Moulders who run three-plate moulds on horizontal injection moulding machines of 80 to 150 t have to take out a product and a separate runner each time the mould opens. Done by hand, this keeps a person at every machine and makes the cycle uneven.

They need a two-armed traverse take-out robot that stands on the fixed platen. It lifts both pieces out and carries them clear of the machine. It drops the runner and lays the product flat on a conveyor, at any point along its travel that the operator sets. If mains or air fails, no arm may fall, and the mould must never close on an arm.

We expect to build 200 a year. The maker is a machine builder with its own metalworking shop. No more than four dies and moulds may be made for this robot.

| Subject | Target or limit |
|---|---|
| Product arm | 3 kg with its tool, centre of mass up to 40 mm from the tool's mounting face |
| Runner arm | 0.5 kg, held by a sprue of 3 to 6 mm; grip confirmed |
| Travel across the machine | at least 1,150 mm |
| Vertical travel | at least 600 mm, depth adjustable |
| Travel along the machine | product 220 mm, runner 100 mm, at least |
| Raised arms, without tool | at least 100 mm above the platen face |
| Time in the mould | 2 s, for 500 mm down and 100 mm along |
| Whole cycle without waiting | 9 s |
| Size over all | 2,100 across × 1,500 along × 1,650 mm above the platen |
| Mass | 210 kg |
| Mounting | four M16, 250 mm across × 110 mm along the machine |
| Supply | 220 V single phase, 500 W; air at 5 to 7 bar |
| Machine signals | EUROMAP 67 |
| Duty | 6,000 h a year, dusty hall, up to 40 °C |

The designer's answer:

## What moves, and what that costs

x runs across the machine, −y from the fixed platen toward the mould, and z up from the platen face. I size everything at 5 bar, the lowest air pressure.

The loaded product arm weighs about 8 kg, 3 of them payload. Everything that crosses the machine comes to about 58 kg, plus 3.5 kg of payload. The worst static case has this carriage at its outer end, nearly a metre past the foot.

## Which axes deserve a motor

| Choice | Taken | Rejected, and why |
|---|---|---|
| Traverse | servo and belt | An air cylinder stops only at fixed stops; the set-down point must be free |
| Lifts | air cylinders with movable stops | The depth changes only with the mould, so a stop set by hand is enough; a servo would add a drive to each arm |
| Arms | single-stage | Telescopes save height but add a second guide and a belt to each arm; single arms stand 1,475 mm high, within 1,650 |
| Crosswise frame | two beams, arms between | One beam with a slide on its side twists under 137 N × 122 mm, about 0.7 mm at the lowered tool with the slide run out |
| Traverse beam | steel box | Aluminium of this section saves 30 kg but sags three times as much; the mass limit allows steel |

## A metre of overhang on a small foot

The foot is 360 × 180 mm. The pedestal's top reaches x = 780, and the beam, 180 × 100 × 6, ends at 1,420. With the carriage at x = 1,165, the beam alone would sag 603 N × 985³ / (3 × 210,000 × 5.46×10⁶) ≈ 0.17 mm; the pedestal under it reduces that.

The carriage and beam pull on the foot's outer edge with about 810 N m. The far pair of M16 screws, 305 mm away, takes 1.3 kN each.

The size 20 rails lie 124 mm apart on welded pads, milled after stress relief. The front pad has a shoulder that sets its rail. The rear rail is tightened last, as the carriage passes along it.

## Driving the carriage along a fixed belt

The belt lies on the beam, and two 60 mm idlers lift it over a 38-tooth pulley.

- Force: 1.27 N m × 10 × 0.9 / 0.0302 m ≈ 378 N, taken as 370 N rated, which gives (370 − 30) / 68 = 5 m/s² with the rotor and friction; the controller allows 4, to keep within 500 W. The peak is 1,100 N; the belt's teeth bear 1,300 N and the reducer 1,500 N radially, which leaves at most 200 N of tension on the belt's slack side.
- Speed: 300 rev/min × 190 mm ≈ 950 mm/s.
- Idler shaft: a right-angle wrap at 1,300 N, slack-side tension included, loads it with 1.84 kN, 21 mm from its bracket. That is about 230 MPa in 12 mm of 42CrMo4; fatigue at its sharp shoulder has still to be worked out.
- Crash: ½ × 61.5 × 0.95² ≈ 28 J. The rotor and the reducer's input, 0.56 kg of 30 mm diameter, bring another ¼ × 0.56 × 0.015² × 314² ≈ 3 J, so one buffer of 30 J would be too weak even if the drive has cut out. Still pushing with 370 N over the buffer's 12 mm, the drive would add 4 J, and at the peak of 1,100 N 13 J. That makes 44 J, so two buffers side by side take 60 J at each end. Each meets an end stop of its own, 41.5 mm above the beam. Even at 7.5 kN, three times a buffer's mean force, the harder pulled M8 of an inner stop bears 7,500 × 41.5 × 25.5 / (25.5² + 8.5²) ≈ 11 kN; its thread in the 6 mm wall strips only above 20 kN.

## Two arms between the beams

Both slides share two size 15 rails. With the runner slide fully out and the product slide in, 2.6 mm remain between their guide blocks, so a missed stroke causes no collision.

The kick cylinders have a 20 mm bore and give 132 N pulling. Their strokes are 250 and 120 mm. Two stops, one for each slide, clamp in the inner beam's upper slot and end the outward strokes, each with an absorber.

The lifts have a 25 mm bore and a 10 mm rod: 0.5 × π/4 × (25² − 10²) = 206 N upward against 78 N of loaded arm. A block clamped to the arm's rail sets the depth, up to 700 mm. Rod ends float in their plates, so the rods take no side load.

The arms are slim, 40 × 26 mm, to keep the lifted mass low. The price is flex. Full kick pull at 500 mm depth, 806 mm below the guide, could bend an arm by up to 8 mm, counting tube and rail separately; at 700 mm it is about twice that.

## What holds the arms up and the mould open

The loaded arm sinks only below 78 N / 412 mm² ≈ 1.9 bar. A spring-driven bolt slides under each raised arm's foot. Its 50 N spring wins at 50 / 173 mm² ≈ 2.9 bar, so the bolt is there first, and the arm drops 1 mm onto it. Lift valves close their centres without current.

The permit to close the mould runs through the raised-arm sensors and an "outside" switch, past the processors.

## Turning the product, holding the sprue

A compact cylinder, 32 mm bore, turns the tool plate 90° through a link. Upright, it holds 402 N × 14.5 mm = 5.8 N m. The payload at full lifting force needs 3 × 25.8 × 0.060 = 4.6 N m.

The gripper's 20 mm piston gives 157 N less 27 N of spring. The spring works every cycle, millions of times a year. With 5.5 coils of 1.2 wire its shear is 8 × 27 × 16.8 × 1.1 / (π × 1.2³) ≈ 735 MPa, about a third of the wire's strength. Each stroke changes it by 12/33, or ±134 MPa; unpeened spring wire bears about ±190 at this mean stress. A horn on one jaw stands 0.4 mm from the grip switch when the jaws close on nothing and 1.2 mm on a 3 mm sprue; the switch's range is 0.8.

## Making 200 a year

Three dies and moulds are used: two extrusions and the nose cap.

| Pieces | Material | Process and what it asks |
|---|---|---|
| Pedestal | S235, 4 to 18 mm | laser, bend, weld, relieve, face; seats machined after welding |
| Traverse beam, pads | S235 | saw, weld, relieve, mill, drill |
| Hood, end caps, control box | DC01, 1.5 mm | laser, bend or roll, weld, powder coat |
| Trays, brackets | mostly S235, 2 to 3 mm | laser, bend |
| Cross beams, arms | 6063-T6 | extrude, saw, tap; slots and screw ports lie in the section |
| Carriage plate, slides, wrist, gripper body | 6061-T6 | mill, anodise; inside corners rounded |
| Idlers | 6061-T6 | turn |
| Jaws, wrist link | 16MnCr5 | mill or laser, case harden, grind the bores |
| Gripper piston, rod sleeves | stainless 303 | turn, mill |
| Nose cap | ABS, 3 mm | injection mould, 1° draft |
| Boards | FR4 | etch, place |

Rails, belt, servo, reducer, cylinders, absorbers, valves, cable chains and switches are bought.

## Lines that follow four motions

One wide chain brings motor, encoder, link cable and 10 mm air tube to the carriage. A second feeds the product slide; the runner slide has a free loop, as it moves only 120 mm. A slim chain serves each arm, whose lines run down inside the profile. Valves ride under the hood, which keeps the tubes short.

## Building and reaching it again

1. Weld and machine pedestal and beam; join them on two pins and eight M12.
2. Fit control box, tray and switch dogs.
3. Build the carriage with its drive and crosswise frame on the bench. Slides and arms go on from the open front; the inner cross beam is tightened last, so the slides set its place. The whole then runs onto the rails from the inner end.
4. Fit belt, stops and end caps, then chains and lines, then nose cap and hood.

With the belt slack and hood, valve deck and chain bridge off, two M8 from above release the drive with its idlers. End wipers guard the traverse guide blocks against dust, and a filter mat covers the box's fan.

## Check against the brief

| Target | Verdict |
|---|---|
| Product 3 kg at 40 mm | to be tested; met at 40 mm if the absorber's peak braking stays under 1.3 times its mean, which has to be measured: stopping it upright from a descent at 1.2 m/s in 29 mm would need 3 × 34.6 × 0.060 = 6.2 N m, more than the 5.8 that hold it, so the product arm's descent is throttled to 1.0 m/s, which needs 3 × 27.1 × 0.060 = 4.9 N m |
| Runner 0.5 kg | missed for a twofold hold: stopping in 11 mm from 1.2 m/s pulls with 28 N; two jaws at an estimated 30 N and friction of 0.5 hold 30 N. For a twofold hold each jaw must press with 56 N, which takes a larger piston and a heavier gripper |
| Grip confirmed from 3 mm | met for a missed sprue, 1.2 against 0.8 mm; missed if the jaws fail to close, which the switch reads as a grip; a second switch must show that they have closed to 6 mm or less |
| Across 1,150 | met, 1,300 between the two limits |
| Vertical 600 | met, 700 |
| Along 220 and 100 | met, 250 and 120 |
| Raised clearance 100 | met, 115 while the plate turns |
| 2 s in the mould | to be tested: 1.6 s at drive speeds and with the product arm's throttled descent, without speeding up, braking or valve delays |
| 9 s cycle | to be tested: about 5.9 s of motion, with the descent throttled and the traverse limited to 4 m/s² |
| Size | met, about 1,900 × 1,325 × 1,475 with the product's kick cylinder run out; 1,225 along the machine at rest |
| Mass 210 kg | met, 190 |
| Mounting | met, four 18 mm holes at 250 × 110 mm |
| 500 W | met as an average: 53 W and under a third of 400 W over a 9 s cycle, before losses; at the rated 370 N, the robot would draw about 550 W, so the controller limits the carriage to 4 m/s². With its rotor and an estimated 30 N of friction it then takes 61.5 × 4 × 31 / 28 + 30 ≈ 300 N, and the robot 300 × 0.95 / (0.9 × 0.8) + 53 / 0.85 ≈ 460 W, where 0.8 for motor and drive and 0.85 for the 24 V supply are estimates; the draw is to be measured on the first run, and the limit lowered if it passes 500 W |
| Air from 5 bar | to be tested at 5 bar: the forces hold for 5 bar in the cylinders, without the drop through regulator and tubes |
| EUROMAP 67 | to be tested; the box has 15-pole sockets, so each robot needs an adapter cable to the standard's plug; this isn't in the model yet, and its pin list must be drawn up |
| Dies and moulds, four | met, three |
| Product laid flat at any point | met across the machine; the arm has one depth stop, so the conveyor's height must suit the depth set for the mould; whether the buyer can set it so is still to be asked, and if not, the arm needs a second stop |
| No arm falls | met for raised arms; missed for an arm caught halfway when the air fails: it can sink at its throttled speed. Each lift needs a spring-applied rod lock, released by air, that grips at any height; its room has to be found above the slide's floor, as only 34 mm lie between this and the raised arm's foot |
| Mould never closes on an arm | missed if a sensor sticks: the permit is wired past the processors, but an arm's only sensor or the only "outside" switch, stuck on, would give a false one; a second one of each, or a check of each in every cycle, has to be added |
| Duty and hall | to be tested; 6,000 h at 9 s make 2.4 million cycles a year, for which the lives of cylinders, absorbers, belt and chains have to be worked out, as has the control box's heat at 40 °C |

Weak spots are the arm's flex under a hard pull, the half-lowered arm without air, and the sprue grip. The bent arm's room in the mould must be checked for the hardest pull, and its section stiffened if it touches. Whether a finger can reach the pulley past its guard also has to be tried, and the guard extended until none can; the cell's fence is the main protection. Below the carriage plate a finger can reach the idlers: 34 mm stand open over the beam at each end, 54 mm from them, and 12.5 mm over each rail. Guards for these gaps have to be worked out so that they clear the belt clamps with the buffers pressed in.

The model that follows still shows the robot without rod locks, the stronger gripper with its second switch, the safeguard against stuck sensors, the adapter cable and the further guards. I won't release it for building until these are settled.

design.py (build123d, millimetres) builds the pieces and their assembly, and ends with product, the parts list, where each made piece names the folder of its shop programs. Its other words: bodies: what moves as one, the first standing still; joins: how the copies of a body hold; joints: a tree, each at 0 in the pose drawn; stops: copies that meet at the end of a range; loops: pins that close a linkage; couples: gears, screws, belts and cables; followers: pushed along until they touch; springs: their two ends; cables: drawn only; order: each copy with the way it comes from, and how far; show: about six seconds of the product at work; stands: false if it is held, hung or bolted down; mounted: what a wall, door or bench holds; yearly: how many are made in a year; spec: the ratings, loads, sizes and flows of such a product; drives: what moves each axis; tools: tool points with their payload; unit: two parts of one bought reducer or screw. Part 1 of 5:

FILE: design.py
"""Double-arm traverse take-out robot for injection moulding machines: servo traverse, pneumatic kick, vertical strokes, wrist and sprue gripper."""

import cmath
import math
from collections import namedtuple
from contextlib import contextmanager
from functools import cache

from build123d import *


X, Y, Z = Vector(1, 0, 0), Vector(0, 1, 0), Vector(0, 0, 1)

# Standards
COARSE = {3: 0.5, 4: 0.7, 5: 0.8, 6: 1, 8: 1.25, 10: 1.5, 12: 1.75}
CLEARANCE = {3: 3.4, 4: 4.5, 5: 5.5, 6: 6.6, 8: 9, 12: 13.5}
COUNTERBORE = {4: 8, 5: 10, 6: 11, 8: 15}
CAP_HEAD = {3: (5.5, 3, 2.5), 4: (7, 4, 3), 5: (8.5, 5, 4), 6: (10, 6, 5), 8: (13, 8, 6), 12: (18, 12, 10)}  # ISO 4762: across, high, key
BUTTON_HEAD = {4: (7.6, 2.2, 2.5), 5: (9.5, 2.75, 3), 6: (10.5, 3.3, 4)}  # ISO 7380
NUTS = {4: (7, 3.2), 5: (8, 4.7), 6: (10, 5.2), 8: (13, 4), 10: (16, 5), 12: (18, 6), 14: (21, 7)}  # ISO 4032 (M4 to M6) and ISO 4035: flats, high
LOCK_COLLAR = (9, 1.8)  # on the ISO 7040 M6 nut
WASHERS, LOCK_WASHER, END_WASHER = {5: (10, 5.3, 1), 8: (16, 8.4, 1.6), 10: (20, 10.5, 2)}, (8, 4.3, 0.5), (22, 6.4, 4)  # ISO 7089, DIN 6798, and for shaft ends
G18, M5_PORT, PORT_DEPTH = (9.73, 0.907), (5, 0.8), 5  # air ports: ISO 228 G1/8, and M5
Guide = namedtuple("Guide", "w h waist screw bore sink top gap block_w block_l steel_l along across deep")
GUIDE_20 = Guide(20, 17.5, 14.6, 5, 9.5, 8.5, 30, 4.6, 44, 71.5, 50.5, 36, 32, 6)  # ISO 12090 profile rails and blocks
GUIDE_15 = Guide(15, 15, 11, 4, 7.5, 5.3, 28, 4.3, 34, 61.4, 39.4, 26, 26, 5)
RAIL_PITCH, RAIL_PLAY, WIPER_T, WIPER_SCREWS = 60, 0.05, 3, ((-16, 16), 12)
NIPPLES = {15: (4, 20, 7, 6), 20: (6, 24, 8, 10)}  # grease nipple of each block size: thread, height over the rail's foot, flats, length
SHEET, TRAY_T, BRACKET_T = 1.5, 2, 3
PRESS, COVER_PLAY = 0.02, WASHERS[5][2]  # holes for m6 pins are reamed so much under size; hood and caps stand off on washers

# Pedestal
FOOT_L, FOOT_T, DEPTH = 360, 18, 180
PLATEN_HOLES, PLATEN_HOLE_D = (250, 110), 18  # for M16 into the platen
BEAM_Z, TOP_T, TOP_X = 308, 12, (-230, 780)
TOP_Z = BEAM_Z - TOP_T
SIDE_T, WEB_X, THROAT_R, NOSE_R = 8, 105, 60, 14
INNER_W = DEPTH - 2 * SIDE_T
NOSE_Z, BELLY_ANGLE, BELLY_T, BELLY_R, BELLY_SET = 246, 12, 4, 8, 3
BEAM_BOLTS = [(x, y) for x in range(-180, 721, 300) for y in (-30, 30)]
BEAM_DOWELS, DOWEL_D, DOWEL_PLAY, ACCESS_D = [(-30, 0), (570, 0)], 10, 0.1, 22
DIAMOND_LAND = 3  # the outer dowel is relieved to two lands, so that the dowels' pitch may be 0.2 out

# Traverse beam; its pieces are measured from its middle
BEAM_X, BEAM_L, BEAM_H, BEAM_WALL, BEAM_R = 525, 1790, 100, 6, 12
BEAM_TOP = BEAM_Z + BEAM_H
PAD_W, PAD_T, RAIL_Y, TRAVERSE_RAIL_L, TRAVERSE_RAIL_X = 30, 4, 62, 1680, -38
PAD_SHOULDER = 3  # behind the front rail, which is the master
LIFT_HOLE_X, LIFT_HOLE_D = -663, 25
CAP_X, CAP_R, CAP_TIP, CAP_HEEL, CAP_LIP = 896, 52.5, -200, -42, -9
CAP_SCREWS = [(-152, 29), (-51, -30)]
BELT_PITCH, BELT_W, BELT_TEETH, BELT_LIFT = 5, 30, 338, 12  # HTD 5M, whose teeth bear 1300 N on the pulley; the lift is that of its pitch line over the beam
BELT_BACK, BELT_LAND, TOOTH_R, TOOTH_SET = 0.9, 0.6, 1.5, 1.2
CLAMP_X, CLAMP_L, CLAMP_W, CLAMP_LUG, CLAMP_LID_T, CLAMP_TEETH, GROOVE = 820, 56, 52, 8, 8, 10, (3.2, 2.3)
CLAMP_SCREWS, LID_LIP = (19, 40), 3.3
TENSION_X, TENSION_T, TENSION_H, STUD_Z, STUD_L, TENSION_SCREWS = 867, 12, 19, 12, 35, 32
END_STOP_W, END_STOP_H, END_STOP_Y = 20, 50, 36.5
END_STOPS = {"Inner stop": (-869, 34, 17), "End stop": (840, 56, 32)}  # middle, length, screws apart
DOG, DOG_X, DOG_Z, DOG_SCREWS = (60, 16, 10), (-680, 680), 78, 40  # on the rear face, for home and both limits, which are 1300 apart
CAM_L, CAM_X, CAM_Z, CAM_SCREWS = 680, 315, 53, (200, 4)  # on a track of its own: from 600 of travel to the end, the arms are outside the machine
TRAY_X, TRAY_NOTCH, TRAY_W, TRAY_FLANGE, TRAY_LIP = (-345, 865), (760, 20), 215, 40, 20
TRAY_SCREWS, TRAY_SCREW_Z = range(-300, 701, 250), 27
TRAVERSE = (-55, 1265)

# Control box, measured from the middle of its lower front edge
BOX_X, BOX_Z, BOX_L, BOX_W, BOX_H, BOX_LIP = 340, 50, 480, 203, 254, 19
BOX_SCREWS, PANEL_SCREWS = [(-170, 220), (-170, 120), (150, 220), (150, 175)], [(-200, 220), (-200, 20), (174, 220), (174, 67)]
DOOR_SCREWS, DOOR_VENTS = (456, 190), (60, 5, 12, 9)
RISERS, RISER_GLAND, RISER_NUT = [(140, 159), (110, 169), (80, 179)], (21, 20, 16, 9), (22, 5)  # glands M16 for the motor, encoder and link cables: head, height, thread, length
RISER_WINDOW, GROMMET = (96, 54), (3, 1, 3, 3)  # the tray's opening round the glands; a grommet's rim, bead, wall and lip
CONTROLS_Y, BUTTON_Z, ROCKER_Z, LAMP_Z, ROCKER_CUT = 38, 107, 67, 27, (22, 28.5)
FAN_AT, FAN, FAN_T, FAN_HOLES, FAN_BORE, FAN_HOOD, FAN_TAB = (128, 100), 80, 25, 71.5, 76, (104, 86, 24), (30, 4)
SMALL_SOCKETS = [(118, 30), (160, 30)]
GLAND_AT, BIG_SOCKETS = (150, 45), [(90, 60), (90, 180), (90, 120)]  # the machine's signals, the pendant, the machine's stop and guard
PANEL, PANEL_AT, PANEL_T, SPACER_H, STANDOFF_H = (410, 230), (-13, 127), 4, 8, 10
DRIVE_AT, SUPPLY_AT, DIN_AT, FILTER_AT, EARTH_AT = (-140, -12), (-50, -62), (-42, 58), (38, -62), (-185, -95)
LUG_T, LUG_REACH, LUG_BARREL, BOX_EARTH_AT, DOOR_EARTH_AT = 0.8, 10, (4.5, 10), (165, 130), (170, 85)
SUPPLY_EARS = [(-44, 35.5), (44, -35.5)]
BREAKER, BREAKER_X, CONTACTOR, CONTACTOR_X = (36, 85, 75), 38, (45, 77, 85), -7
SAFETY_RELAY, SAFETY_RELAY_X, DIN_L, DIN_SCREWS = (22.5, 99, 114), -45, 140, 128
MAIN_BOARD, RELAY_BOARD, IO_BOARD, BOARD_T, BOARD_EDGE = (130, 90), (120, 70), (140, 80), 1.6, 5
MAIN_BOARD_AT, RELAY_BOARD_AT, IO_BOARD_AT = (100, 55), (135, -62), (5, 82)
MAIN_PLUGS = {"supply": (-45, -37), "servo": (-15, -38), "relays": (25, -38), "pendant": (40, 38), "link": (5, 38), "panel": (-30, 38)}
RELAY_PLUGS = {"main": (-20, 28), "machine": (-12, -27), "sockets": (28, -27)}
IO_PLUGS = {"link": (-48, 33), "valves": (-25, -33), "traverse": (30, -33), "product": (-12, 33), "runner": (22, 33), "vacuum": (50, 33), "pressure": (52, -33)}
REGULATOR_AT, REGULATOR_SCREWS, REGULATOR_SCREW_Z = (-40, 255), 28, -30

# Carriage, measured from its middle over the beam's middle
CARRIAGE_X, FRAME_W, CARRIAGE_Y, CARRIAGE_T, BLOCK_X = -100, 290, (-85, 180), 15, 105
CARRIAGE_Z = BEAM_TOP + PAD_T + GUIDE_20.top
FRAME_Z = CARRIAGE_Z + CARRIAGE_T
DRIVE_WINDOW, FRAME_SCREWS_Y = [(94, -22), (94, 21), (77, 21), (77, 48)], (0, 110, 160)  # the window's corners on one side
DATUM_PIN, BLOCK_PIN_PROUD, FRAME_PIN_PROUD, FRAME_PINS_Y = (6, 16), 5, 2.4, (-62, 172)  # the front blocks and the outer cross beam's slot are set against two pins each
PULLEY_TEETH, PULLEY_Z, PULLEY_W, PULLEY_FLANGE, RATIO = 38, 498, 37, 66, 10
PULLEY_R = PULLEY_TEETH * BELT_PITCH / 2 / math.pi
IDLER_D, IDLER_W, IDLER_WAIST, BEARING = 60, 34, 24, (12, 28, 8)  # a steel-cord 5M belt takes 60 on its back; bearing 6001
CIRCLIP_GROOVE, SPIGOT_PLAY, BEARING_SEAT, JOURNAL = (11.5, 1.1), 0.03, BEARING[1] - 0.02, BEARING[0] - 0.01
BEARING_SPACER = (BEARING[0] + 4, BEARING[0] + 0.2, IDLER_W - 2 * BEARING[2])  # between the inner rings
IDLER_X, IDLER_Z = round(PULLEY_R + BELT_BACK + IDLER_D / 2, 2), BEAM_TOP + BELT_LIFT + BELT_BACK + IDLER_D / 2
BELT_CUT = BELT_TEETH + round((math.pi * IDLER_X + 2 * (PULLEY_Z - IDLER_Z) - 2 * IDLER_X) / BELT_PITCH)  # teeth, with the way over the pulley
DRIVE_Y, DRIVE_T, DRIVE_W, DRIVE_TONGUE, DRIVE_EAR, DRIVE_SCREWS_X = 21, 15, 194, (144, 20), 16, 87
SERVO, SERVO_PILOT, SERVO_CIRCLE, SERVO_L, SERVO_SHAFT, SERVO_FLANGE = 60, 50, 70, 128, (14, 30), 8  # 60 frame
REDUCER_L, OUTPUT_D, KEY, COLLET_SCREW = 84, 16, (5, 25), (9.5, -71)  # key to DIN 6885
BUFFER, BUFFER_FOOT, BUFFER_STUD = (28, 27), (14, 3), (6, 12)
SWITCHES, SWITCH_GAP = [(-25, DOG_Z), (20, DOG_Z), (0, CAM_Z)], 2  # home, limit, outside: x, and height on the beam
SENSOR_BRACKET, SENSOR_BRACKET_Y, SENSOR_SCREWS = (110, 95, 26), 112, (16, 90)  # wide, high, foot; it hangs behind the beam
DECK_W, DECK_Y, DECK_SCREWS_Y, MANIFOLD_SCREWS = 284, (-55, 165), (-45, 155), (188, 44)
MANIFOLD, MANIFOLD_Y, VALVES, VALVE_PITCH, OUTLET_Z, EJECTOR_AT = (210, 70, 30), 95, 8, 19, (8, 21), (88, -25)
OUTLET_TUBES = [(8, 8), (6, 6), (4,), (4, 4), (8, 8), (6, 6), (6, 6), (6, 6)]  # runner lift and kick, gripper, both locks, product lift and kick, wrist, ejector and tool air
LOCK_VALVE, PRESSURE_SWITCH, PRESSURE_SWITCH_X = 3, (20, 28), 50
GUARD_Y, GUARD_FOOT, GUARD_SCREWS = -50, 24, (14, 100)
BRIDGE_L, BRIDGE_H, BRIDGE_HOLE, BRIDGE_HOLE_D, MOTOR_GATE, BRIDGE_WINDOW = 158, 117, (-100, 80), 50, (84, 92), (200, 34, 38)
HOOD_Y, HOOD_H, HOOD_KNEE, HOOD_ANGLE, HOOD_R, KNEE_R, HOOD_CHIN = (-80, 385), 295, 133, 47, 90, 20, 88
HOOD_SCREWS_Y, CHAIN_GATE, TUBE_GATE = (-63, 153), ((196, 324), 118), ((-38, 38), 132)
SIDE_VENTS, SIDE_VENTS_AT = (38, 4, 16, 12), (223, 244)  # long, wide, pitch, count
FRONT_VENTS, FRONT_VENTS_UP = (110, 4, 14, 6), 138
VACUUM_SWITCH, VACUUM_AT, VACUUM_Z = 30, (110, -96), 42

# Crosswise frame
CROSS_W, CROSS_H, CROSS_Y, CROSS_WALL = 45, 84, (-790, 180), 3
CROSS_X, CROSS_Z, CROSS_TOP = (FRAME_W - CROSS_W) / 2, FRAME_Z + CROSS_H / 2, FRAME_Z + CROSS_H
CROSS_L, CROSS_MID = CROSS_Y[1] - CROSS_Y[0], sum(CROSS_Y) / 2
SLOT_W, SLOT_LIP, SLOT_ROOM, SLOT_Z = 6.2, 2.5, (11, 6), 24  # slot 6
CROSS_PORT, RAIL_SEAT = (-15.5, 34), (6, 20)
TICKS, TICK = range(-650, -99, 50), (12, 1, 0.3)
STRIP_Y = (CROSS_Y[0], -110)
KICK_RAIL_L, KICK_RAIL_Y, END_PLATE_T, NOSE_SCREWS_X = 700, -435, 16, 130
NOSE_WALL, NOSE_PLAY, NOSE_DRAFT, NOSE_BLEND, NOSE_TAIL, NOSE_ARCH = 3, 0.4, 1, 3, 50, (66, -38, 5)
NOSE_SIDE = [(-28, 45, 6), (-50, -15, 14), (-50, -31, 12), (-34, -45, 6)]  # y, z and radius of the nose's corners
NOSE_RIM, NOSE_PLAN, NOSE_WING = 2, [(142, -30), (124, -54)], [(40, 47), (17, -10), (20, -47)]
KICK_TRAY_Y, KICK_TRAY_W, KICK_TRAY_Z, KICK_TRAY_SCREWS = (-690, -90), 120, 453, (-650, -390, -130)

# Slides and arms: u runs along the beam from the arm's middle, v from there toward the arm's rail
PRODUCT_Y, RUNNER_Y, PRODUCT_KICK, RUNNER_KICK, STROKE = -402, -188, 250, 120, 700
ARM_W, ARM_T, ARM_L, ARM_WALL, ARM_RAIL_L, ARM_SCREWS = 40, 26, 946, 2, 940, 15
ARM_PORTS, ARM_BOSS, ARM_SEAT = [(14, -7), (14, 7), (-14, 7)], 9, (12, 6)
ARM_Z, ARM_FOOT_T, ARM_FOOT = 381, 10, ((-60, 58), (-17, 36))
ARM_TOP, ARM_MID, TOOL_TOP = ARM_Z + ARM_L, ARM_Z + ARM_L / 2, ARM_Z - ARM_FOOT_T
SLIDE_U = CROSS_X - CROSS_W / 2 - GUIDE_15.top
CHEEK_T, CHEEK_H, SLIDE_V, KICK_BLOCKS_V, EDGE_SCREWS_V = 10, 148, (-36, 68), (-15, 47), (-14, 60)
SLIDE_WEB_T, ARM_BLOCKS_Z, WEB_SCREWS_Z = 12, 40, 50
SLIDE_WEB_V = ARM_T / 2 + GUIDE_15.top + SLIDE_WEB_T / 2
FLOOR_T, ROOF_T, ROOF_TONGUE, ARM_GATE = 10, 8, (-175, 38), ((-23, 23), (-16, 16), (22, 39))
FLOOR_TOP, ROOF_Z = CROSS_Z - CHEEK_H / 2, CROSS_Z + CHEEK_H / 2
ROOF_TOP = ROOF_Z + ROOF_T
LIFT_AT, ABSORBER_AT, CATCH_AT, LEAD_HOLE, ARM_TUBE_GATE = (45, 6), (-31, 27), (-52, 0), (-45, -20), (-7, -5, 22, 12)
THROTTLE_GATE, ELBOW_SLOT = (20, 18), (14, 26)  # in web and floor: the lift's lower throttle is set, and its elbow unscrewed, from outside
STRIKER, STRIKER_U, STRIKER_SCREWS, KICK_STOP, KICK_STOP_Z, KICK_STOP_SCREWS = (28, 12, 28), -140, 16, (40, 28, 28), 15, 14
DEPTH_STOP, DEPTH_STOP_H, DEPTH_STOP_Z, DEPTH_CUP = ((-45, 21), (13.5, 45)), 36, 1091, (22, 30)
DEPTH_SLIT, DEPTH_SCREWS = (6, 42), (34, 18)  # the slit's width and end; v and pitch of the two M6 across it, which hold 1.7 kN on a greased rail against a blow of 1 kN
DEPTH_SPARE = ARM_TOP - DEPTH_STOP_Z - DEPTH_STOP_H
SET_DEPTH, SENSOR_U, SENSOR_L = STROKE - DEPTH_SPARE, ARM_FOOT[0][0] - 1, 46
LOCK_PLATE, LOCK_PLATE_T, LOCK_SCREWS, LOCK_Z, SENSOR_Z = ((-15, 30), (-156, -48)), 8, [(0, -58), (20, -58)], -140, -119
KICK_V, KICK_T, KICK_U, KICK_Z, KICK_ABSORBER_U, KICK_SCREWS_Z = -28, 12, 115, 67, 145, (31, 57)
KICK_HEAD, KICK_LEG = (158, (46, 86)), (96, 21)
ANCHOR_GAP, ANCHOR_WALL, ANCHOR_FLOOR, ANCHOR_H, ANCHOR_SCREWS = 27, 10, 8, 41, (30, 48)
PRODUCT_ANCHOR, RUNNER_ANCHOR, ANCHOR_GUARD = ((102, 152), 58), ((102, 161), 84), (5, 30, 46)
SLEEVE_FLANGE, SLEEVE_L, SLEEVE_FLOAT = 5, 10.2, 2
SUPPORT_Z, SUPPORT_W, SUPPORT_FLANGE, SUPPORT_SCREWS = (543, 812), 48, 15, 28
HEEL_L, HEEL_SCREWS, HEEL_SCREWS_Z = 18, 12, 6  # the block under the roof's tongue that braces the chain support
CREST_W, CREST_H, CREST_FOOT = 42, 72, 23

# Air cylinders (ISO 6432 noses and rod sizes; the rod ends are ordered to length) and absorbers
Ram = namedtuple("Ram", "bore stroke tube cap_d cap_l dead nose nose_l rod thread port")
LIFT_RAM = Ram(25, STROKE, 29, 30, 17, 56, 22, 22, 10, (28, 66), G18)
PRODUCT_RAM = Ram(20, PRODUCT_KICK, 25, 27, 16, 60, 22, 20, 8, (24, 59), G18)
RUNNER_RAM = PRODUCT_RAM._replace(stroke=RUNNER_KICK)
LOCK_RAM = Ram(16, 15, 17.3, 20, 12, 66, 16, 17, 6, (18, 18), M5_PORT)
LOCK_SPRING_N, LOCK_SPRING_BACK_N = 50, 60  # bolt out and back: it is right out at 2.9 bar, and the loaded arm sinks only under 2 bar
AIR_BAR, FINE, ROD_PITCH, NOSE_NUT = 5, 1.5, 1.25, (27, 8)
Absorber = namedtuple("Absorber", "d length stroke rod cap")
SMALL_ABSORBER, LARGE_ABSORBER, PLUNGER_H = Absorber(14, 66, 12, 4, 12), Absorber(20, 115, 30, 6, 18), 10
ABSORBER_SPARE, STOP_COLLARS = 1, {14: (19, 21), 20: (27, 10)}  # a collar (flats, high) or the cylinder's end stops each stroke so far before its absorber bottoms
ELBOW_H, ELBOW_REACH, ELBOW_NECK, THROTTLE_H = 13, 20, 10, 7
LIFT_TIES, KICK_TIES, TIE = (780, 935, 1085), {"product": (115, 215), "runner": (75, 110)}, (4.8, 1.3)
BARREL_TIE_Z = 600

# Wrist, measured from the arm's middle at the height of the hinge
WRIST_Z, WRIST_W, WRIST_Y, WRIST_GAP, WRIST_FRONT, WRIST_NOTCH = 153, 68, (-23, 17), 46, 4, 24
HINGE_Y, HINGE_R, HINGE_PIN, BUSH = -13, 10, (8, 65), (10, 10)
HINGE_SHAFT, HINGE_SEAT, BUSH_BORE = 7.98, 7.95, 8.02  # pin f7, its seat in the flip block, and an ISO 3547 bush as pressed in
CRANK, LINK_L, LINK_W, LINK_T, LINK_PIN, FORK = 14.5, 36, 14, 10, 6, 10.6
FLIP_W, FLIP_FACE, FLIP_Z, FLIP_BOSS = 45.6, HINGE_R + BUTTON_HEAD[4][1], (-23, 17), 8
TAIL_X, TAIL_L, TAIL_Z, TAIL_SCREW = 11, 64, (-13, -5), (17, 57)
TOOL_PLATE, TOOL_WAIST, TOOL_HOLES, TOOL_SCREWS = (88, 64, 8), (7, 4), (70, 46), (28, 24)
WRIST_RAM, WRIST_RAM_Y, WRIST_RAM_TOP, WRIST_RAM_HOLES, WRIST_BORE, WRIST_ROD, WRIST_STROKE = (45, 63), 3.5, 155, 34, 32, 12, 30  # the crank leaves 0.5 of the stroke at each stop
WRIST_MOUNT_H, WRIST_SCREWS, CLEVIS, CLEVIS_L, CLEVIS_TAIL = 37, (21, 14, 172), 20, 34, 8
WRIST_WALL_X, WRIST_TOP_SCREWS, WRIST_PORTS_Z, WRIST_ELBOW_TILTS, WRIST_STOP_Z = 28.5, (-14, 8), (146, 101), (0, 50), 23
WRIST_SIDE_SCREWS, TOOL_SLOTS = (2, (16, 34)), (40, 5.5, 44, 2)  # two screws for a tool's tube clips; slots for its bars
COUPLER_Z, COUPLER_Y, COUPLERS_U, COUPLER_BRACKET = 159, 5, (42, 64), (78, 24, 32)

# Sprue gripper, measured from the jaws' pin
GRIP_V, GRIP_Z, GRIP_W, GRIP_T, GRIP_BODY, GRIP_FORK = 10, 203, 38, 26, (-6, 64), (14.2, 32)
GRIP_BORE, GRIP_FLOOR, GRIP_ROD, GRIP_STROKE, PISTON_H, TONGUE = 20, 34, 8, 12, 5, 4
GRIP_SCREWS_X, STEM_SCREWS, STEM_STEP, GRIP_PORT_Z, STEM_HOLES = 15, (13.5, 8), (60, 4), 16, (15, 7)
JAW_PIN, CROSS_PIN, CROSS_PIN_Z, JAW_SWING, JAW_L, JAW_W, JAW_T = 5, 3, 23, 14, 45, 20, 7
PISTON_D, PISTON_ROD, SEAL_GROOVE, TONGUE_L, TONGUE_TIP = GRIP_BORE - 0.1, GRIP_ROD - 0.08, (17.4, 2), 21.5, 3.5
JAW_NECK, JAW_LEAF, PIN_PLAY = -11, (TONGUE / 2 + 0.1, GRIP_FORK[0] / 2 - 0.1), 0.1
GRIP_SWITCH_RANGE, JAW_HORN = 0.8, (GRIP_W / 2 - 0.4, 20, 24)  # the horn is 0.4 from the grip switch if the jaws shut on nothing, and 1.2 on a sprue of 3
SERRATION, SERRATION_PITCH, SERRATION_COUNT = (1.5, 0.6), 2.5, (6, 7)  # grooves along and across the sprue leave teeth 1 square
GRIP_SWITCH, GRIP_SWITCH_Z, GRIP_SWITCH_SCREWS = (18, 44, 6), 42, 11
PISTON_RING, STEM_RING, STEM_GLAND, BORE_LEAD = (17, 1.5), (21, 1), 0.8, 0.4  # O-rings, bore by cord
SPRING, SPRING_N = (18, 1.2, 5.5, 46), 27  # the spring's outside, wire, coils and free length, and its force with the jaws shut

# Cable chains
Link = namedtuple("Link", "pitch high wide plate bar pin radius tongue screw screws")
WIDE_LINK, SLIM_LINK = Link(36, 34, 72, 3.8, 3, 10, 100, 32, 5, 36), Link(32, 20, 42, 2.4, 2, 6, 75, 26, 4, 18)
LINK_BEND, BACK_BEND, LINK_PLAY, TONGUE_T, TONGUE_PROUD, CHAIN_LINKS = 30, 2, 0.2, 4.5, 1, (31, 12, 30)
CAMBER, TRAVERSE_CHAIN_Y, TRAVERSE_CHAIN_X, KICK_CHAIN_U, KICK_CHAIN_Y, ARM_CHAIN_Z = 0.35, 260, (650, 10), -221, (-536, -395), (675, 1375)
BUNDLE_BACK, BUNDLE_LIFT, PLUG_H = {"product": 54, "runner": 60}, 26, 4
ARM_LANES = [(-12.4, (-14.6, -7.6), (-14.2, -7.5)), (-6, (-7.6, -7.6), (-7.4, -7.5)), (0.4, (-14.6, -1), (-10.8, -2.3)), (6.8, (-7.6, -1), (-4, -2.3)), (12.4, (-6.8, 4.6), (0, -7.5))]  # in the chain, at the arm's top, at its foot


# ---------------------------------------------------------------- holes

Holes = namedtuple("Holes", "points along d depth pitch through sink ream")


def plain(d, points, along, depth, through=True, sink=None, ream=False):
    return Holes([Vector(p) for p in points], along, d, depth, 0, through, sink, ream)


def clear(screw, points, along, depth, sunk=0):
    return plain(CLEARANCE[screw], points, along, depth, sink=(COUNTERBORE[screw], sunk) if sunk else None)


def tapped(d, points, along, depth, through=False, pitch=None):
    return Holes([Vector(p) for p in points], along, d, depth, pitch or COARSE[d], through, None, False)


def pair(apart, middle=0):
    return (middle - apart / 2, middle + apart / 2)


def row(pitch, count, middle=0):
    return [middle + pitch * (k - (count - 1) / 2) for k in range(count)]


def grid(xs, ys, zs):
    """Every point with one of these x, y and z; a single number stands for itself."""
    xs, ys, zs = ([v] if isinstance(v, (int, float)) else v for v in (xs, ys, zs))
    return [(x, y, z) for x in xs for y in ys for z in zs]


def block_holes(guide, middles, z, upright=False):
    a, b = (guide.across, guide.along) if upright else (guide.along, guide.across)
    return [p for x, y in middles for p in grid(pair(a, x), pair(b, y), z)]


def rail_row(length, middle=0):
    return row(RAIL_PITCH, ARM_SCREWS if length == ARM_RAIL_L else round(length / RAIL_PITCH), middle)


def rail_holes(guide, length):
    return {"screws": plain(CLEARANCE[guide.screw], grid(rail_row(length), 0, guide.h), -Z, guide.h, sink=(guide.bore, guide.sink))}


def board_corners(size, at=(0, 0), z=BOARD_T):
    return grid(pair(size[0] - 2 * BOARD_EDGE, at[0]), pair(size[1] - 2 * BOARD_EDGE, at[1]), z)


def chain_seat(link):
    """From a chain's pin to the face that its end is screwed to."""
    return link.high / 2 + TONGUE_PROUD


def chain_reach(link):
    """From a chain's last pin to the screws of its end."""
    return link.tongue - 7


def ram_ports(ram):
    return {"ports": tapped(ram.port[0], grid(ram.cap_d / 2, 0, [-ram.cap_l / 2, ram.cap_l / 2 - ram.stroke - ram.dead][: 1 if ram is LOCK_RAM else 2]), -X, PORT_DEPTH + 0.5, True, ram.port[1])}


def arm_foot_holes(side, tool):
    top = ARM_FOOT_T
    return {"arm": clear(5, [(u, side * v, 0) for u, v in ARM_PORTS], Z, top, 5.5), "tool": clear(5, [(*p, top) for p in tool], -Z, top),
            "rod": plain(LIFT_RAM.rod + 4 + SLEEVE_FLOAT, [(LIFT_AT[0], side * LIFT_AT[1], top)], -Z, top), "catch": tapped(8, [(*CATCH_AT, 0)], Z, top, True)}


def depth_stop_holes(side):
    face, slit, v, levels = DEPTH_STOP[0][1], DEPTH_SLIT[0] / 2, side * DEPTH_SCREWS[0], pair(DEPTH_SCREWS[1], DEPTH_STOP_H / 2)
    return {"clamp": clear(6, grid(face, v, levels), -X, face - slit), "thread": tapped(6, grid(-slit, v, levels), -X, 13)}


def anchor_holes(side):
    """side: 1 for the anchor on the extrusion, -1 for the one under it."""
    z = side * (KICK_Z - CROSS_H / 2)
    return {"slot": clear(6, grid(0, ANCHOR_SCREWS, side * ANCHOR_FLOOR), Z * -side, ANCHOR_FLOOR),
            "rod": plain(PRODUCT_RAM.rod + 4 + SLEEVE_FLOAT, [(KICK_U - CROSS_X, 0, z)], Y, ANCHOR_WALL),
            **({"absorber": tapped(14, [(KICK_ABSORBER_U - CROSS_X, 0, z)], Y, ANCHOR_WALL, True, FINE)} if side < 0 else {})}


def box_end_holes(side):
    return {"door": plain(5.4, grid(side * (DOOR_SCREWS[0] - BOX_L) / 2, BOX_W - SHEET, pair(DOOR_SCREWS[1], BOX_H / 2)), Y, SHEET)}


SERVO_HOLES = pair(round(SERVO_CIRCLE / math.sqrt(2), 1))
CLAMP_SEAT = BELT_LIFT - BELT_LAND
CLAMP_FLOOR = CLAMP_SEAT - GROOVE[1]
STEM_H = TOOL_TOP - GRIP_Z - GRIP_BODY[1]
CHEEK_U = SLIDE_U - CHEEK_T / 2
SERRATIONS, CROSS_CUTS = [SERRATION_PITCH * (k + 1) - JAW_L for k in range(SERRATION_COUNT[0])], row(SERRATION_PITCH, SERRATION_COUNT[1])
KICK_BRACKET_HOLES = {"cheek": tapped(5, grid(0, KICK_SCREWS_Z, 0), X, 12), "nose": plain(PRODUCT_RAM.nose + 0.2, [(KICK_U - SLIDE_U, KICK_Z, KICK_T / 2)], -Z, KICK_T)}
HOOD_HOLES = {"screws": clear(5, grid(HOOD_SCREWS_Y, pair(2 * SLOT_Z, CROSS_H / 2), SHEET), -Z, SHEET)}
HANGER_Z = KICK_TRAY_Z + TRAY_T + 2 * chain_seat(WIDE_LINK) + 2 * WIDE_LINK.radius

# Every drilled hole of every piece, in the piece's own coordinates: the solids, the screws and the programs all take them from here.
HOLES = {
    "Foot": {"platen": plain(PLATEN_HOLE_D, grid(pair(PLATEN_HOLES[0]), pair(PLATEN_HOLES[1]), FOOT_T), -Z, FOOT_T)},
    "Pedestal web": {"vent": plain(10, [(0, TOP_Z - FOOT_T - 60, SIDE_T)], -Z, SIDE_T)},
    "Pedestal rear": {"box": tapped(6, [(BOX_X + x, BOX_Z + z, 0) for x, z in BOX_SCREWS], Z, SIDE_T, True),
                      "regulator": tapped(5, grid(pair(REGULATOR_SCREWS, REGULATOR_AT[0]), REGULATOR_AT[1] + REGULATOR_SCREW_Z, 0), Z, SIDE_T, True)},
    "Pedestal top": {"beam": tapped(12, [(*p, TOP_T) for p in BEAM_BOLTS], -Z, TOP_T, True), "dowels": plain(DOWEL_D - PRESS, [(*p, TOP_T) for p in BEAM_DOWELS], -Z, TOP_T, ream=True)},
    "Traverse beam": {
        "rails": tapped(5, grid(rail_row(TRAVERSE_RAIL_L, TRAVERSE_RAIL_X), pair(2 * RAIL_Y), BEAM_H), -Z, BEAM_WALL, True),
        "access": plain(ACCESS_D, [(x - BEAM_X, y, BEAM_H) for x, y in BEAM_BOLTS], -Z, BEAM_WALL),
        "bolts": clear(12, [(x - BEAM_X, y, 0) for x, y in BEAM_BOLTS], Z, BEAM_WALL),
        "dowels": plain(DOWEL_D + DOWEL_PLAY, [(x - BEAM_X, y, 0) for x, y in BEAM_DOWELS], Z, BEAM_WALL, ream=True),
        "tension": tapped(6, grid(pair(2 * TENSION_X), pair(TENSION_SCREWS), BEAM_H), -Z, BEAM_WALL, True),
        "stops": tapped(8, [p for x, _, apart in END_STOPS.values() for p in grid(pair(apart, x), pair(2 * END_STOP_Y), BEAM_H)], -Z, BEAM_WALL, True),
        "dogs": tapped(5, [p for x in DOG_X for p in grid(pair(DOG_SCREWS, x), DEPTH / 2, DOG_Z)], -Y, BEAM_WALL, True),
        "cam": tapped(5, grid(row(*CAM_SCREWS, CAM_X), DEPTH / 2, CAM_Z), -Y, BEAM_WALL, True),
        "tray": tapped(6, grid(TRAY_SCREWS, DEPTH / 2, TRAY_SCREW_Z), -Y, BEAM_WALL, True),
        **{f"{face} caps": tapped(5, [(end * (CAP_X + x), s * DEPTH / 2, BEAM_H / 2 + z) for end in (-1, 1) for x, z in CAP_SCREWS], Y * -s, BEAM_WALL, True) for face, s in (("front", -1), ("rear", 1))},
        **{f"{face} lifting": plain(LIFT_HOLE_D, [(LIFT_HOLE_X, s * DEPTH / 2, BEAM_H / 2)], Y * -s, BEAM_WALL) for face, s in (("front", -1), ("rear", 1))}},
    **{name: {"rail": clear(5, grid(rail_row(TRAVERSE_RAIL_L), 0, PAD_T), -Z, PAD_T)} for name in ("Master pad", "Rail pad")},
    "Traverse rail": rail_holes(GUIDE_20, TRAVERSE_RAIL_L),
    "Kick rail": rail_holes(GUIDE_15, KICK_RAIL_L),
    "Arm rail": rail_holes(GUIDE_15, ARM_RAIL_L),
    **{f"Guide block {g.w}": {"screws": tapped(g.screw, block_holes(g, [(0, 0)], g.top), -Z, g.deep, True), "nipple": tapped(NIPPLES[g.w][0], [(g.block_l / 2, 0, NIPPLES[g.w][1])], -X, 5, True),
                              "side nipple": tapped(NIPPLES[g.w][0], [((g.block_l + g.steel_l) / 4, (g.block_w - 1) / 2, NIPPLES[g.w][1])], -Y, 5, True),
                              **{f"wiper {s}": tapped(3, grid(s * g.block_l / 2, *WIPER_SCREWS), X * -s, 6, True) for s in (-1, 1) if g is GUIDE_20}} for g in (GUIDE_20, GUIDE_15)},
    "Block wiper": {"screws": clear(3, grid(GUIDE_20.block_l / 2, *WIPER_SCREWS), X, WIPER_T), "nipple": clear(NIPPLES[20][0], [(GUIDE_20.block_l / 2, 0, NIPPLES[20][1])], X, WIPER_T)},
    "Cap cheek": {"screws": clear(5, [(*p, SHEET / 2) for p in CAP_SCREWS], -Z, SHEET)},
    "Belt clamp": {"lid": tapped(6, grid(row(CLAMP_SCREWS[0], 3), pair(CLAMP_SCREWS[1]), CLAMP_FLOOR), -Z, CLAMP_FLOOR, True), "stud": tapped(6, [(CLAMP_L / 2 + CLAMP_LUG, 0, STUD_Z)], -X, CLAMP_LUG, True)},
    "Clamp lid": {"screws": clear(6, grid(row(CLAMP_SCREWS[0], 3), pair(CLAMP_SCREWS[1]), CLAMP_LID_T), -Z, CLAMP_LID_T + LID_LIP)},
    "Tension block": {"screws": clear(6, grid(0, pair(TENSION_SCREWS), TENSION_H), -Z, TENSION_H), "stud": clear(6, [(TENSION_T / 2, 0, STUD_Z)], -X, TENSION_T)},
    **{name: {"screws": clear(8, grid(pair(apart), 0, END_STOP_H), -Z, END_STOP_H, 18)} for name, (_, _, apart) in END_STOPS.items()},
    "Switch dog": {"screws": clear(5, grid(pair(DOG_SCREWS), 0, DOG[2]), -Z, DOG[2], 5.5)},
    "Zone cam": {"screws": clear(5, grid(row(*CAM_SCREWS), 0, DOG[2]), -Z, DOG[2], 5.5)},
    "Traverse tray": {"beam": clear(6, grid(TRAY_SCREWS, TRAY_T, TRAY_SCREW_Z), -Y, TRAY_T),
                      "chain": clear(5, grid(TRAVERSE_CHAIN_X[0] - chain_reach(WIDE_LINK) - BEAM_X, pair(WIDE_LINK.screws, TRAVERSE_CHAIN_Y - DEPTH / 2), 0), Z, TRAY_T)},
    "Box body": {"screws": clear(6, [(x, SHEET, z) for x, z in BOX_SCREWS], -Y, SHEET), "risers": plain(RISER_GLAND[2] + 0.3, [(*p, BOX_H) for p in RISERS], -Z, SHEET)},
    "Spacer": {"screw": tapped(6, [(0, 0, SPACER_H)], -Z, SPACER_H, True)},
    "Box control end": {**box_end_holes(1), "controls": plain(22.3, grid(0, CONTROLS_Y, (BUTTON_Z, LAMP_Z)), -X, SHEET), "air": plain(FAN_BORE, [(0, *FAN_AT)], -X, SHEET),
                        "fan": clear(4, grid(0, pair(FAN_HOLES, FAN_AT[0]), pair(FAN_HOLES, FAN_AT[1])), -X, SHEET), "sockets": plain(8.2, [(0, *p) for p in SMALL_SOCKETS], -X, SHEET)},
    "Box inlet end": {**box_end_holes(-1), "inlets": plain(20.3, [(0, *p) for p in (GLAND_AT, *BIG_SOCKETS)], X, SHEET), "earth": clear(4, [(0, *BOX_EARTH_AT)], X, SHEET)},
    "Box door": {"screws": clear(4, grid(pair(DOOR_SCREWS[0]), pair(DOOR_SCREWS[1]), SHEET), -Z, SHEET), "earth": clear(4, [(*DOOR_EARTH_AT, SHEET)], -Z, SHEET)},
    "Mounting panel": {"box": clear(6, [(PANEL_AT[0] - x, z - PANEL_AT[1], PANEL_T) for x, z in PANEL_SCREWS], -Z, PANEL_T),
                       "units": tapped(4, [*grid(DRIVE_AT[0], pair(172, DRIVE_AT[1]), PANEL_T), *grid(pair(DIN_SCREWS, DIN_AT[0]), DIN_AT[1], PANEL_T), *grid(FILTER_AT[0], pair(64, FILTER_AT[1]), PANEL_T), (*EARTH_AT, PANEL_T)], -Z, PANEL_T, True),
                       "supply": tapped(3, [Vector(*SUPPLY_AT, PANEL_T) + ear for ear in SUPPLY_EARS], -Z, PANEL_T, True),
                       "boards": tapped(3, board_corners(MAIN_BOARD, MAIN_BOARD_AT, PANEL_T) + board_corners(RELAY_BOARD, RELAY_BOARD_AT, PANEL_T), -Z, PANEL_T, True)},
    **{name: {"screws": plain(3.2, board_corners(size), -Z, BOARD_T)} for name, size in (("Main board", MAIN_BOARD), ("Relay board", RELAY_BOARD), ("IO board", IO_BOARD))},
    "Servo drive": {"screws": clear(4, grid(0, pair(172), 3), -Z, 3)},
    "Power supply": {"screws": clear(3, [(*ear, 1) for ear in SUPPLY_EARS], -Z, 1)},
    "DIN rail": {"screws": clear(4, grid(pair(DIN_SCREWS), 0, 1), -Z, 1)},
    "Mains filter": {"screws": clear(4, grid(0, pair(64), 1), -Z, 1)},
    "Standoff": {"screw": tapped(3, [(0, 0, STANDOFF_H)], -Z, 6, True)},
    "Fan": {"screws": clear(4, grid(pair(FAN_HOLES), pair(FAN_HOLES), FAN_T), -Z, FAN_T)},
    "Fan filter": {"screws": tapped(4, grid(pair(FAN_HOLES), pair(FAN_HOLES), 0), Z, 10, True)},
    "Filter regulator": {"screws": clear(5, grid(pair(REGULATOR_SCREWS), 2, REGULATOR_SCREW_Z), -Y, 2)},
    "Carriage plate": {"blocks": clear(5, block_holes(GUIDE_20, [(x, y) for x in pair(2 * BLOCK_X) for y in pair(2 * RAIL_Y)], CARRIAGE_T), -Z, CARRIAGE_T, 8),
                       **{f"{end} beam": clear(6, grid(s * CROSS_X, FRAME_SCREWS_Y, 0), Z, CARRIAGE_T, 6.5) for end, s in (("inner", -1), ("outer", 1))},
                       "drive": tapped(8, grid(pair(2 * DRIVE_SCREWS_X), DRIVE_Y + DRIVE_T / 2, CARRIAGE_T), -Z, CARRIAGE_T, True),
                       "block pins": plain(DATUM_PIN[0] - PRESS, grid(pair(2 * BLOCK_X), (GUIDE_20.block_w + DATUM_PIN[0]) / 2 - RAIL_Y, CARRIAGE_T), -Z, CARRIAGE_T, ream=True),
                       "frame pins": plain(DATUM_PIN[0] - PRESS, grid(CROSS_X + (SLOT_W - DATUM_PIN[0]) / 2, FRAME_PINS_Y, CARRIAGE_T), -Z, CARRIAGE_T, ream=True),
                       "sensors": tapped(5, grid(pair(SENSOR_SCREWS[1]), SENSOR_BRACKET_Y + SENSOR_SCREWS[0], 0), Z, 10),
                       "guard": tapped(5, grid(pair(GUARD_SCREWS[1]), GUARD_Y - GUARD_SCREWS[0], CARRIAGE_T), -Z, 9),
                       **{f"{end} buffer": tapped(BUFFER_STUD[0], grid(s * FRAME_W / 2, pair(2 * END_STOP_Y), CARRIAGE_T / 2), X * -s, BUFFER_STUD[1] + 1) for end, s in (("inner", -1), ("outer", 1))}},
    "Pulley guard": {"screws": clear(5, grid(GUARD_SCREWS[0], pair(GUARD_SCREWS[1]), TRAY_T), -Z, TRAY_T)},
    "Sensor bracket": {"screws": clear(5, grid(SENSOR_SCREWS[0], pair(SENSOR_SCREWS[1]), BRACKET_T), -Z, BRACKET_T),
                       "switches": plain(12.2, [(BRACKET_T, x, CARRIAGE_Z - BEAM_Z - z) for x, z in SWITCHES], -X, BRACKET_T)},
    "Drive bracket": {"pilot": plain(SERVO_PILOT + 0.05, [(0, 0, DRIVE_T)], -Z, DRIVE_T, ream=True), "reducer": clear(5, grid(SERVO_HOLES, SERVO_HOLES, DRIVE_T), -Z, DRIVE_T, 5.5),
                      "idlers": plain(BEARING[0], grid(pair(2 * IDLER_X), IDLER_Z - PULLEY_Z, DRIVE_T), -Z, DRIVE_T, ream=True),
                      "plate": clear(8, grid(pair(2 * DRIVE_SCREWS_X), FRAME_Z - PULLEY_Z + DRIVE_EAR, DRIVE_T / 2), -Y, DRIVE_EAR)},
    "Idler shaft": {"screw": tapped(6, [(0, 0, 1 - DRIVE_T)], Z, 11)},
    "Reducer case": {"output": tapped(5, grid(SERVO_HOLES, SERVO_HOLES, 0), -Z, 12, True), "motor": tapped(5, grid(SERVO_HOLES, SERVO_HOLES, -REDUCER_L), Z, 10, True),
                     "key way": plain(7, [(COLLET_SCREW[0], SERVO / 2, COLLET_SCREW[1])], -Y, SERVO / 2 - 5)},
    "Reducer input": {"head": plain(CLEARANCE[3], [(COLLET_SCREW[0], 15, COLLET_SCREW[1])], -Y, 15, sink=(6, 11)), "thread": tapped(3, [(COLLET_SCREW[0], -0.5, COLLET_SCREW[1])], -Y, 13, True)},
    "Reducer output": {"screw": tapped(6, [(0, 0, DRIVE_Y + DRIVE_T + PULLEY_W / 2 - 0.5)], -Z, 16)},
    "Servo case": {"screws": clear(5, grid(SERVO_HOLES, SERVO_HOLES, -SERVO_FLANGE), Z, SERVO_FLANGE)},
    "Cross beam": {"rail": tapped(4, grid(-CROSS_W / 2, rail_row(KICK_RAIL_L, KICK_RAIL_Y - CROSS_MID), 0), X, RAIL_SEAT[0], True),
                   **{end: tapped(6, grid(CROSS_PORT[0], s * CROSS_L / 2, pair(2 * CROSS_PORT[1])), Y * -s, 18) for end, s in (("front", -1), ("rear", 1))}},
    "End plate": {"beams": clear(6, grid(pair(2 * (CROSS_X + CROSS_PORT[0])), pair(2 * CROSS_PORT[1]), END_PLATE_T), -Z, END_PLATE_T, 6.5),
                  "cap": tapped(5, grid(pair(2 * NOSE_SCREWS_X), -CROSS_H / 2, END_PLATE_T / 2), Y, 11)},
    "Nose cap": {"screws": clear(5, grid(pair(2 * NOSE_SCREWS_X), -END_PLATE_T / 2, -CROSS_H / 2 - NOSE_WALL - 0.2), Z, NOSE_WALL + 0.2)},
    "Kick tray": {"beam": clear(5, grid(-TRAY_T, KICK_TRAY_SCREWS, CROSS_Z - SLOT_Z - KICK_TRAY_Z), X, TRAY_T),
                  "chain": clear(5, grid(pair(WIDE_LINK.screws, KICK_CHAIN_U + FRAME_W / 2), KICK_CHAIN_Y[0] + chain_reach(WIDE_LINK), 0), Z, TRAY_T)},
    "Valve deck": {"beams": clear(5, grid(pair(2 * CROSS_X), DECK_SCREWS_Y, BRACKET_T), -Z, BRACKET_T), "manifold": clear(5, grid(pair(MANIFOLD_SCREWS[0]), pair(MANIFOLD_SCREWS[1], MANIFOLD_Y), BRACKET_T), -Z, BRACKET_T),
                   "ejector": clear(4, grid(EJECTOR_AT[0], pair(30, EJECTOR_AT[1]), BRACKET_T), -Z, BRACKET_T)},
    "Valve island": {"screws": clear(5, grid(pair(MANIFOLD_SCREWS[0]), pair(MANIFOLD_SCREWS[1]), MANIFOLD[2]), -Z, MANIFOLD[2], 8),
                     "switch": tapped(G18[0], [(PRESSURE_SWITCH_X, MANIFOLD[1] / 2, MANIFOLD[2] / 2)], -Y, PORT_DEPTH + 1, True, G18[1])},
    "Ejector": {"screws": clear(4, grid(0, pair(30), 22), -Z, 22)},
    "Chain bridge": {"beams": clear(6, grid(pair(2 * (CROSS_X + CROSS_PORT[0])), BRACKET_T, pair(2 * CROSS_PORT[1], CROSS_H / 2)), -Y, BRACKET_T),
                     "access": plain(9, grid(pair(2 * (CROSS_X + CROSS_PORT[0])), BRIDGE_L, pair(2 * CROSS_PORT[1], CROSS_H / 2)), -Y, BRACKET_T),
                     "chain": clear(5, grid(TRAVERSE_CHAIN_X[1] - chain_reach(WIDE_LINK) - CARRIAGE_X, pair(WIDE_LINK.screws, TRAVERSE_CHAIN_Y - CROSS_Y[1]), BRIDGE_H), -Z, BRACKET_T),
                     "cables": plain(BRIDGE_HOLE_D, [(*BRIDGE_HOLE, BRIDGE_H)], -Z, BRACKET_T), "board": tapped(3, board_corners(IO_BOARD, IO_BOARD_AT, BRIDGE_H), -Z, BRACKET_T, True)},
    "Hood chain side": HOOD_HOLES,
    "Hood tube side": HOOD_HOLES,
    "Switch bracket": {"beam": clear(5, grid(CROSS_X - VACUUM_AT[0], pair(14), BRACKET_T), -Z, BRACKET_T), "switch": clear(3, grid(-BRACKET_T, pair(20), pair(20, VACUUM_Z))[::3], X, BRACKET_T),
                       "port": plain(12, [(-BRACKET_T, 0, VACUUM_Z)], X, BRACKET_T)},
    "Vacuum switch": {"screws": tapped(3, grid(pair(20), pair(20), 0)[::3], Z, 6, True)},

    "Slide cheek": {"blocks": clear(4, block_holes(GUIDE_15, [(v, 0) for v in KICK_BLOCKS_V], CHEEK_T / 2), -Z, CHEEK_T), "web": clear(6, grid(SLIDE_WEB_V, pair(2 * WEB_SCREWS_Z), CHEEK_T / 2), -Z, CHEEK_T),
                    "product": clear(5, grid(KICK_V, KICK_SCREWS_Z, CHEEK_T / 2), -Z, CHEEK_T), "runner": clear(5, grid(KICK_V, [-z for z in KICK_SCREWS_Z], CHEEK_T / 2), -Z, CHEEK_T),
                    "lock": tapped(5, [(*p, CHEEK_T / 2) for p in LOCK_SCREWS], -Z, CHEEK_T, True),
                    "roof": tapped(5, grid(EDGE_SCREWS_V, CHEEK_H / 2, 0), -Y, 13), "floor": tapped(5, grid(EDGE_SCREWS_V, -CHEEK_H / 2, 0), Y, 13)},
    "Slide web": {"blocks": clear(4, block_holes(GUIDE_15, [(0, z) for z in pair(2 * ARM_BLOCKS_Z)], SLIDE_WEB_T / 2, True), -Z, SLIDE_WEB_T, 4.2),
                  **{end: tapped(6, grid(s * (SLIDE_U - CHEEK_T), pair(2 * WEB_SCREWS_Z), 0), X * -s, 12) for end, s in (("left", -1), ("right", 1))}},
    "Slide floor": {"cheeks": clear(5, grid(pair(2 * CHEEK_U), EDGE_SCREWS_V, FLOOR_T / 2), -Z, FLOOR_T), "nose": plain(LIFT_RAM.nose + 0.2, [(*LIFT_AT, FLOOR_T / 2)], -Z, FLOOR_T),
                    "absorber": tapped(14, [(*ABSORBER_AT, FLOOR_T / 2)], -Z, FLOOR_T, True, FINE), "leads": plain(14, [(*LEAD_HOLE, FLOOR_T / 2)], -Z, FLOOR_T)},
    "Slide roof": {"cheeks": clear(5, grid(pair(2 * CHEEK_U), EDGE_SCREWS_V, ROOF_T / 2), -Z, ROOF_T), "steady": plain(LIFT_RAM.cap_d + 0.2, [(*LIFT_AT, ROOF_T / 2)], -Z, ROOF_T),
                   "absorber": tapped(20, [(*ABSORBER_AT, ROOF_T / 2)], -Z, ROOF_T, True, FINE), "leads": plain(14, [(*LEAD_HOLE, ROOF_T / 2)], -Z, ROOF_T),
                   "striker": clear(5, grid(pair(STRIKER_SCREWS, STRIKER_U), 0, ROOF_T / 2), -Z, ROOF_T), "support": tapped(4, grid(ROOF_TONGUE[0], pair(SUPPORT_SCREWS), 0), X, 11),
                   "heel": clear(5, grid(ROOF_TONGUE[0] + HEEL_L / 2, pair(HEEL_SCREWS), ROOF_T / 2), -Z, ROOF_T)},
    "Support heel": {"roof": tapped(5, grid(HEEL_L / 2, pair(HEEL_SCREWS), ROOF_Z - SUPPORT_Z[0]), -Z, 10), "support": tapped(4, grid(0, pair(SUPPORT_SCREWS), HEEL_SCREWS_Z), X, 11)},
    "Striker": {"screws": tapped(5, grid(pair(STRIKER_SCREWS), 0, 0), -Z, 10)},
    "Kick stop": {"slot": clear(5, grid(0, pair(KICK_STOP_SCREWS), KICK_STOP[2]), -Z, KICK_STOP[2], 10), "absorber": tapped(14, [(STRIKER_U + CROSS_X, KICK_STOP[1] / 2, KICK_STOP_Z)], -Y, KICK_STOP[1], True, FINE)},
    "Lock plate": {"cheek": clear(5, [(*p, LOCK_PLATE_T / 2) for p in LOCK_SCREWS], -Z, LOCK_PLATE_T), "lock": tapped(LOCK_RAM.nose, [(0, LOCK_Z, LOCK_PLATE_T / 2)], -Z, LOCK_PLATE_T, True, FINE),
                   "sensor": tapped(12, [(0, SENSOR_Z, LOCK_PLATE_T / 2)], -Z, LOCK_PLATE_T, True, 1)},
    "Product kick bracket": {**KICK_BRACKET_HOLES, "absorber": tapped(14, [(KICK_ABSORBER_U - SLIDE_U, KICK_Z, KICK_T / 2)], -Z, KICK_T, True, FINE)},
    "Runner kick bracket": KICK_BRACKET_HOLES,
    "Product anchor": anchor_holes(1),
    "Runner anchor": anchor_holes(-1),
    **{name: {"rod": tapped(ram.rod, [(0, 0, SLEEVE_L)], -Z, SLEEVE_L + SLEEVE_FLANGE, True, ROD_PITCH)} for name, ram in (("Lift sleeve", LIFT_RAM), ("Kick sleeve", PRODUCT_RAM))},
    "Lift cylinder": ram_ports(LIFT_RAM),
    "Product kick cylinder": ram_ports(PRODUCT_RAM),
    "Runner kick cylinder": ram_ports(RUNNER_RAM),
    "Lock cylinder": ram_ports(LOCK_RAM),
    "Chain support": {"roof": clear(4, grid(-TRAY_T, pair(SUPPORT_SCREWS), (HEEL_SCREWS_Z, ROOF_Z + ROOF_T / 2 - SUPPORT_Z[0])), X, TRAY_T),
                      "chain": clear(4, grid(-TRAY_T, pair(SLIM_LINK.screws), ARM_CHAIN_Z[0] - chain_reach(SLIM_LINK) - SUPPORT_Z[0]), X, TRAY_T)},
    "Chain hanger": {"support": clear(4, grid(-BRACKET_T, pair(SLIM_LINK.screws), ARM_CHAIN_Z[0] - chain_reach(SLIM_LINK) - HANGER_Z), X, BRACKET_T),
                     "chain": clear(5, grid(pair(WIDE_LINK.screws, KICK_CHAIN_U - ROOF_TONGUE[0] + TRAY_T), KICK_CHAIN_Y[1] + chain_reach(WIDE_LINK) - PRODUCT_Y, BRACKET_T), -Z, BRACKET_T)},
    "Arm": {"rail": tapped(4, grid(0, ARM_T / 2, rail_row(ARM_RAIL_L)), -Y, ARM_SEAT[1], True),
            **{end: tapped(5, [(*p, s * ARM_L / 2) for p in ARM_PORTS], Z * -s, 17) for end, s in (("lower", -1), ("upper", 1))}},
    "Arm crest": {"arm": clear(5, [(*p, BRACKET_T) for p in ARM_PORTS[:2]], -Z, BRACKET_T),
                  "chain": clear(4, grid(0, pair(SLIM_LINK.screws), ARM_CHAIN_Z[1] - chain_reach(SLIM_LINK) - ARM_TOP), -X, BRACKET_T)},
    "Product arm foot": arm_foot_holes(-1, [(x, y) for x in pair(2 * WRIST_WALL_X) for y in WRIST_TOP_SCREWS]),
    "Runner arm foot": arm_foot_holes(1, [(x, GRIP_V + STEM_SCREWS[1]) for x in pair(2 * STEM_SCREWS[0])]),
    "Product depth stop": depth_stop_holes(-1),
    "Runner depth stop": depth_stop_holes(1),
    "Wrist housing": {"foot": tapped(5, grid(pair(2 * WRIST_WALL_X), WRIST_TOP_SCREWS, TOOL_TOP - WRIST_Z), -Z, 12),
                      "mount": clear(5, grid(pair(WRIST_SCREWS[0]), WRIST_Y[0], pair(*WRIST_SCREWS[1:])), Y, WRIST_FRONT),
                      "hinge": plain(BUSH[0], [(WRIST_W / 2, HINGE_Y, 0)], -X, WRIST_W, ream=True), "ports": plain(17, grid(WRIST_W / 2, WRIST_RAM_Y, WRIST_PORTS_Z), -X, (WRIST_W - WRIST_GAP) / 2),
                      "couplers": tapped(4, grid(WRIST_W / 2, pair(12, COUPLER_Y), COUPLER_Z + COUPLER_BRACKET[2] - 8), -X, (WRIST_W - WRIST_GAP) / 2, True),
                      "clips": tapped(5, grid(WRIST_W / 2, *WRIST_SIDE_SCREWS), -X, (WRIST_W - WRIST_GAP) / 2, True),
                      "stops": tapped(4, grid(pair(2 * WRIST_WALL_X), WRIST_Y[0], WRIST_STOP_Z), Y, 9)},
    "Wrist mount": {"housing": tapped(5, grid(pair(WRIST_SCREWS[0]), -WRIST_RAM[0] / 2, pair(WRIST_SCREWS[1], WRIST_SCREWS[2] - WRIST_RAM_TOP)), Y, 10),
                    "cylinder": tapped(5, grid(pair(WRIST_RAM_HOLES), pair(WRIST_RAM_HOLES), 0), Z, 12)},
    "Wrist cylinder": {"screws": plain(CLEARANCE[5], grid(pair(WRIST_RAM_HOLES), pair(WRIST_RAM_HOLES), -WRIST_RAM[1]), Z, WRIST_RAM[1], sink=(9, 3)),
                       "ports": tapped(G18[0], grid(WRIST_RAM[0] / 2, 0, [z - WRIST_RAM_TOP for z in WRIST_PORTS_Z]), -X, PORT_DEPTH + 0.5, True, G18[1])},
    "Wrist clevis": {"rod": tapped(10, [(0, 0, CLEVIS_L)], -Z, 15, pitch=ROD_PITCH), "pin": plain(LINK_PIN - PRESS, [(CLEVIS / 2, 0, 0)], -X, CLEVIS, ream=True)},
    "Wrist link": {"pins": plain(LINK_PIN + PIN_PLAY, grid((0, LINK_L), 0, LINK_T / 2), -Z, LINK_T, ream=True)},
    "Flip block": {"hinge": plain(HINGE_SEAT, [(FLIP_W / 2, 0, 0)], -X, FLIP_W, ream=True), "crank": plain(LINK_PIN - PRESS, [(FLIP_W / 2, CRANK, -CRANK)], -X, FLIP_W, ream=True),
                   "plate": tapped(5, grid(pair(TOOL_SCREWS[0]), -FLIP_FACE, pair(TOOL_SCREWS[1])), Y, 10), "stop": tapped(5, [(*TAIL_SCREW, TAIL_Z[0])], Z, TAIL_Z[1] - TAIL_Z[0], True)},
    "Tool plate": {"block": clear(5, grid(pair(TOOL_SCREWS[0]), pair(TOOL_SCREWS[1]), TOOL_PLATE[2]), -Z, TOOL_PLATE[2], 5),
                   "tool": tapped(6, grid(pair(TOOL_HOLES[0]), pair(TOOL_HOLES[1]), TOOL_PLATE[2]), -Z, TOOL_PLATE[2], True)},
    "Coupler bracket": {"wrist": clear(4, grid(BRACKET_T, pair(12), COUPLER_BRACKET[2] - 8), -X, BRACKET_T), "couplers": plain(12.2, grid(COUPLERS_U, 0, BRACKET_T), -Z, BRACKET_T)},
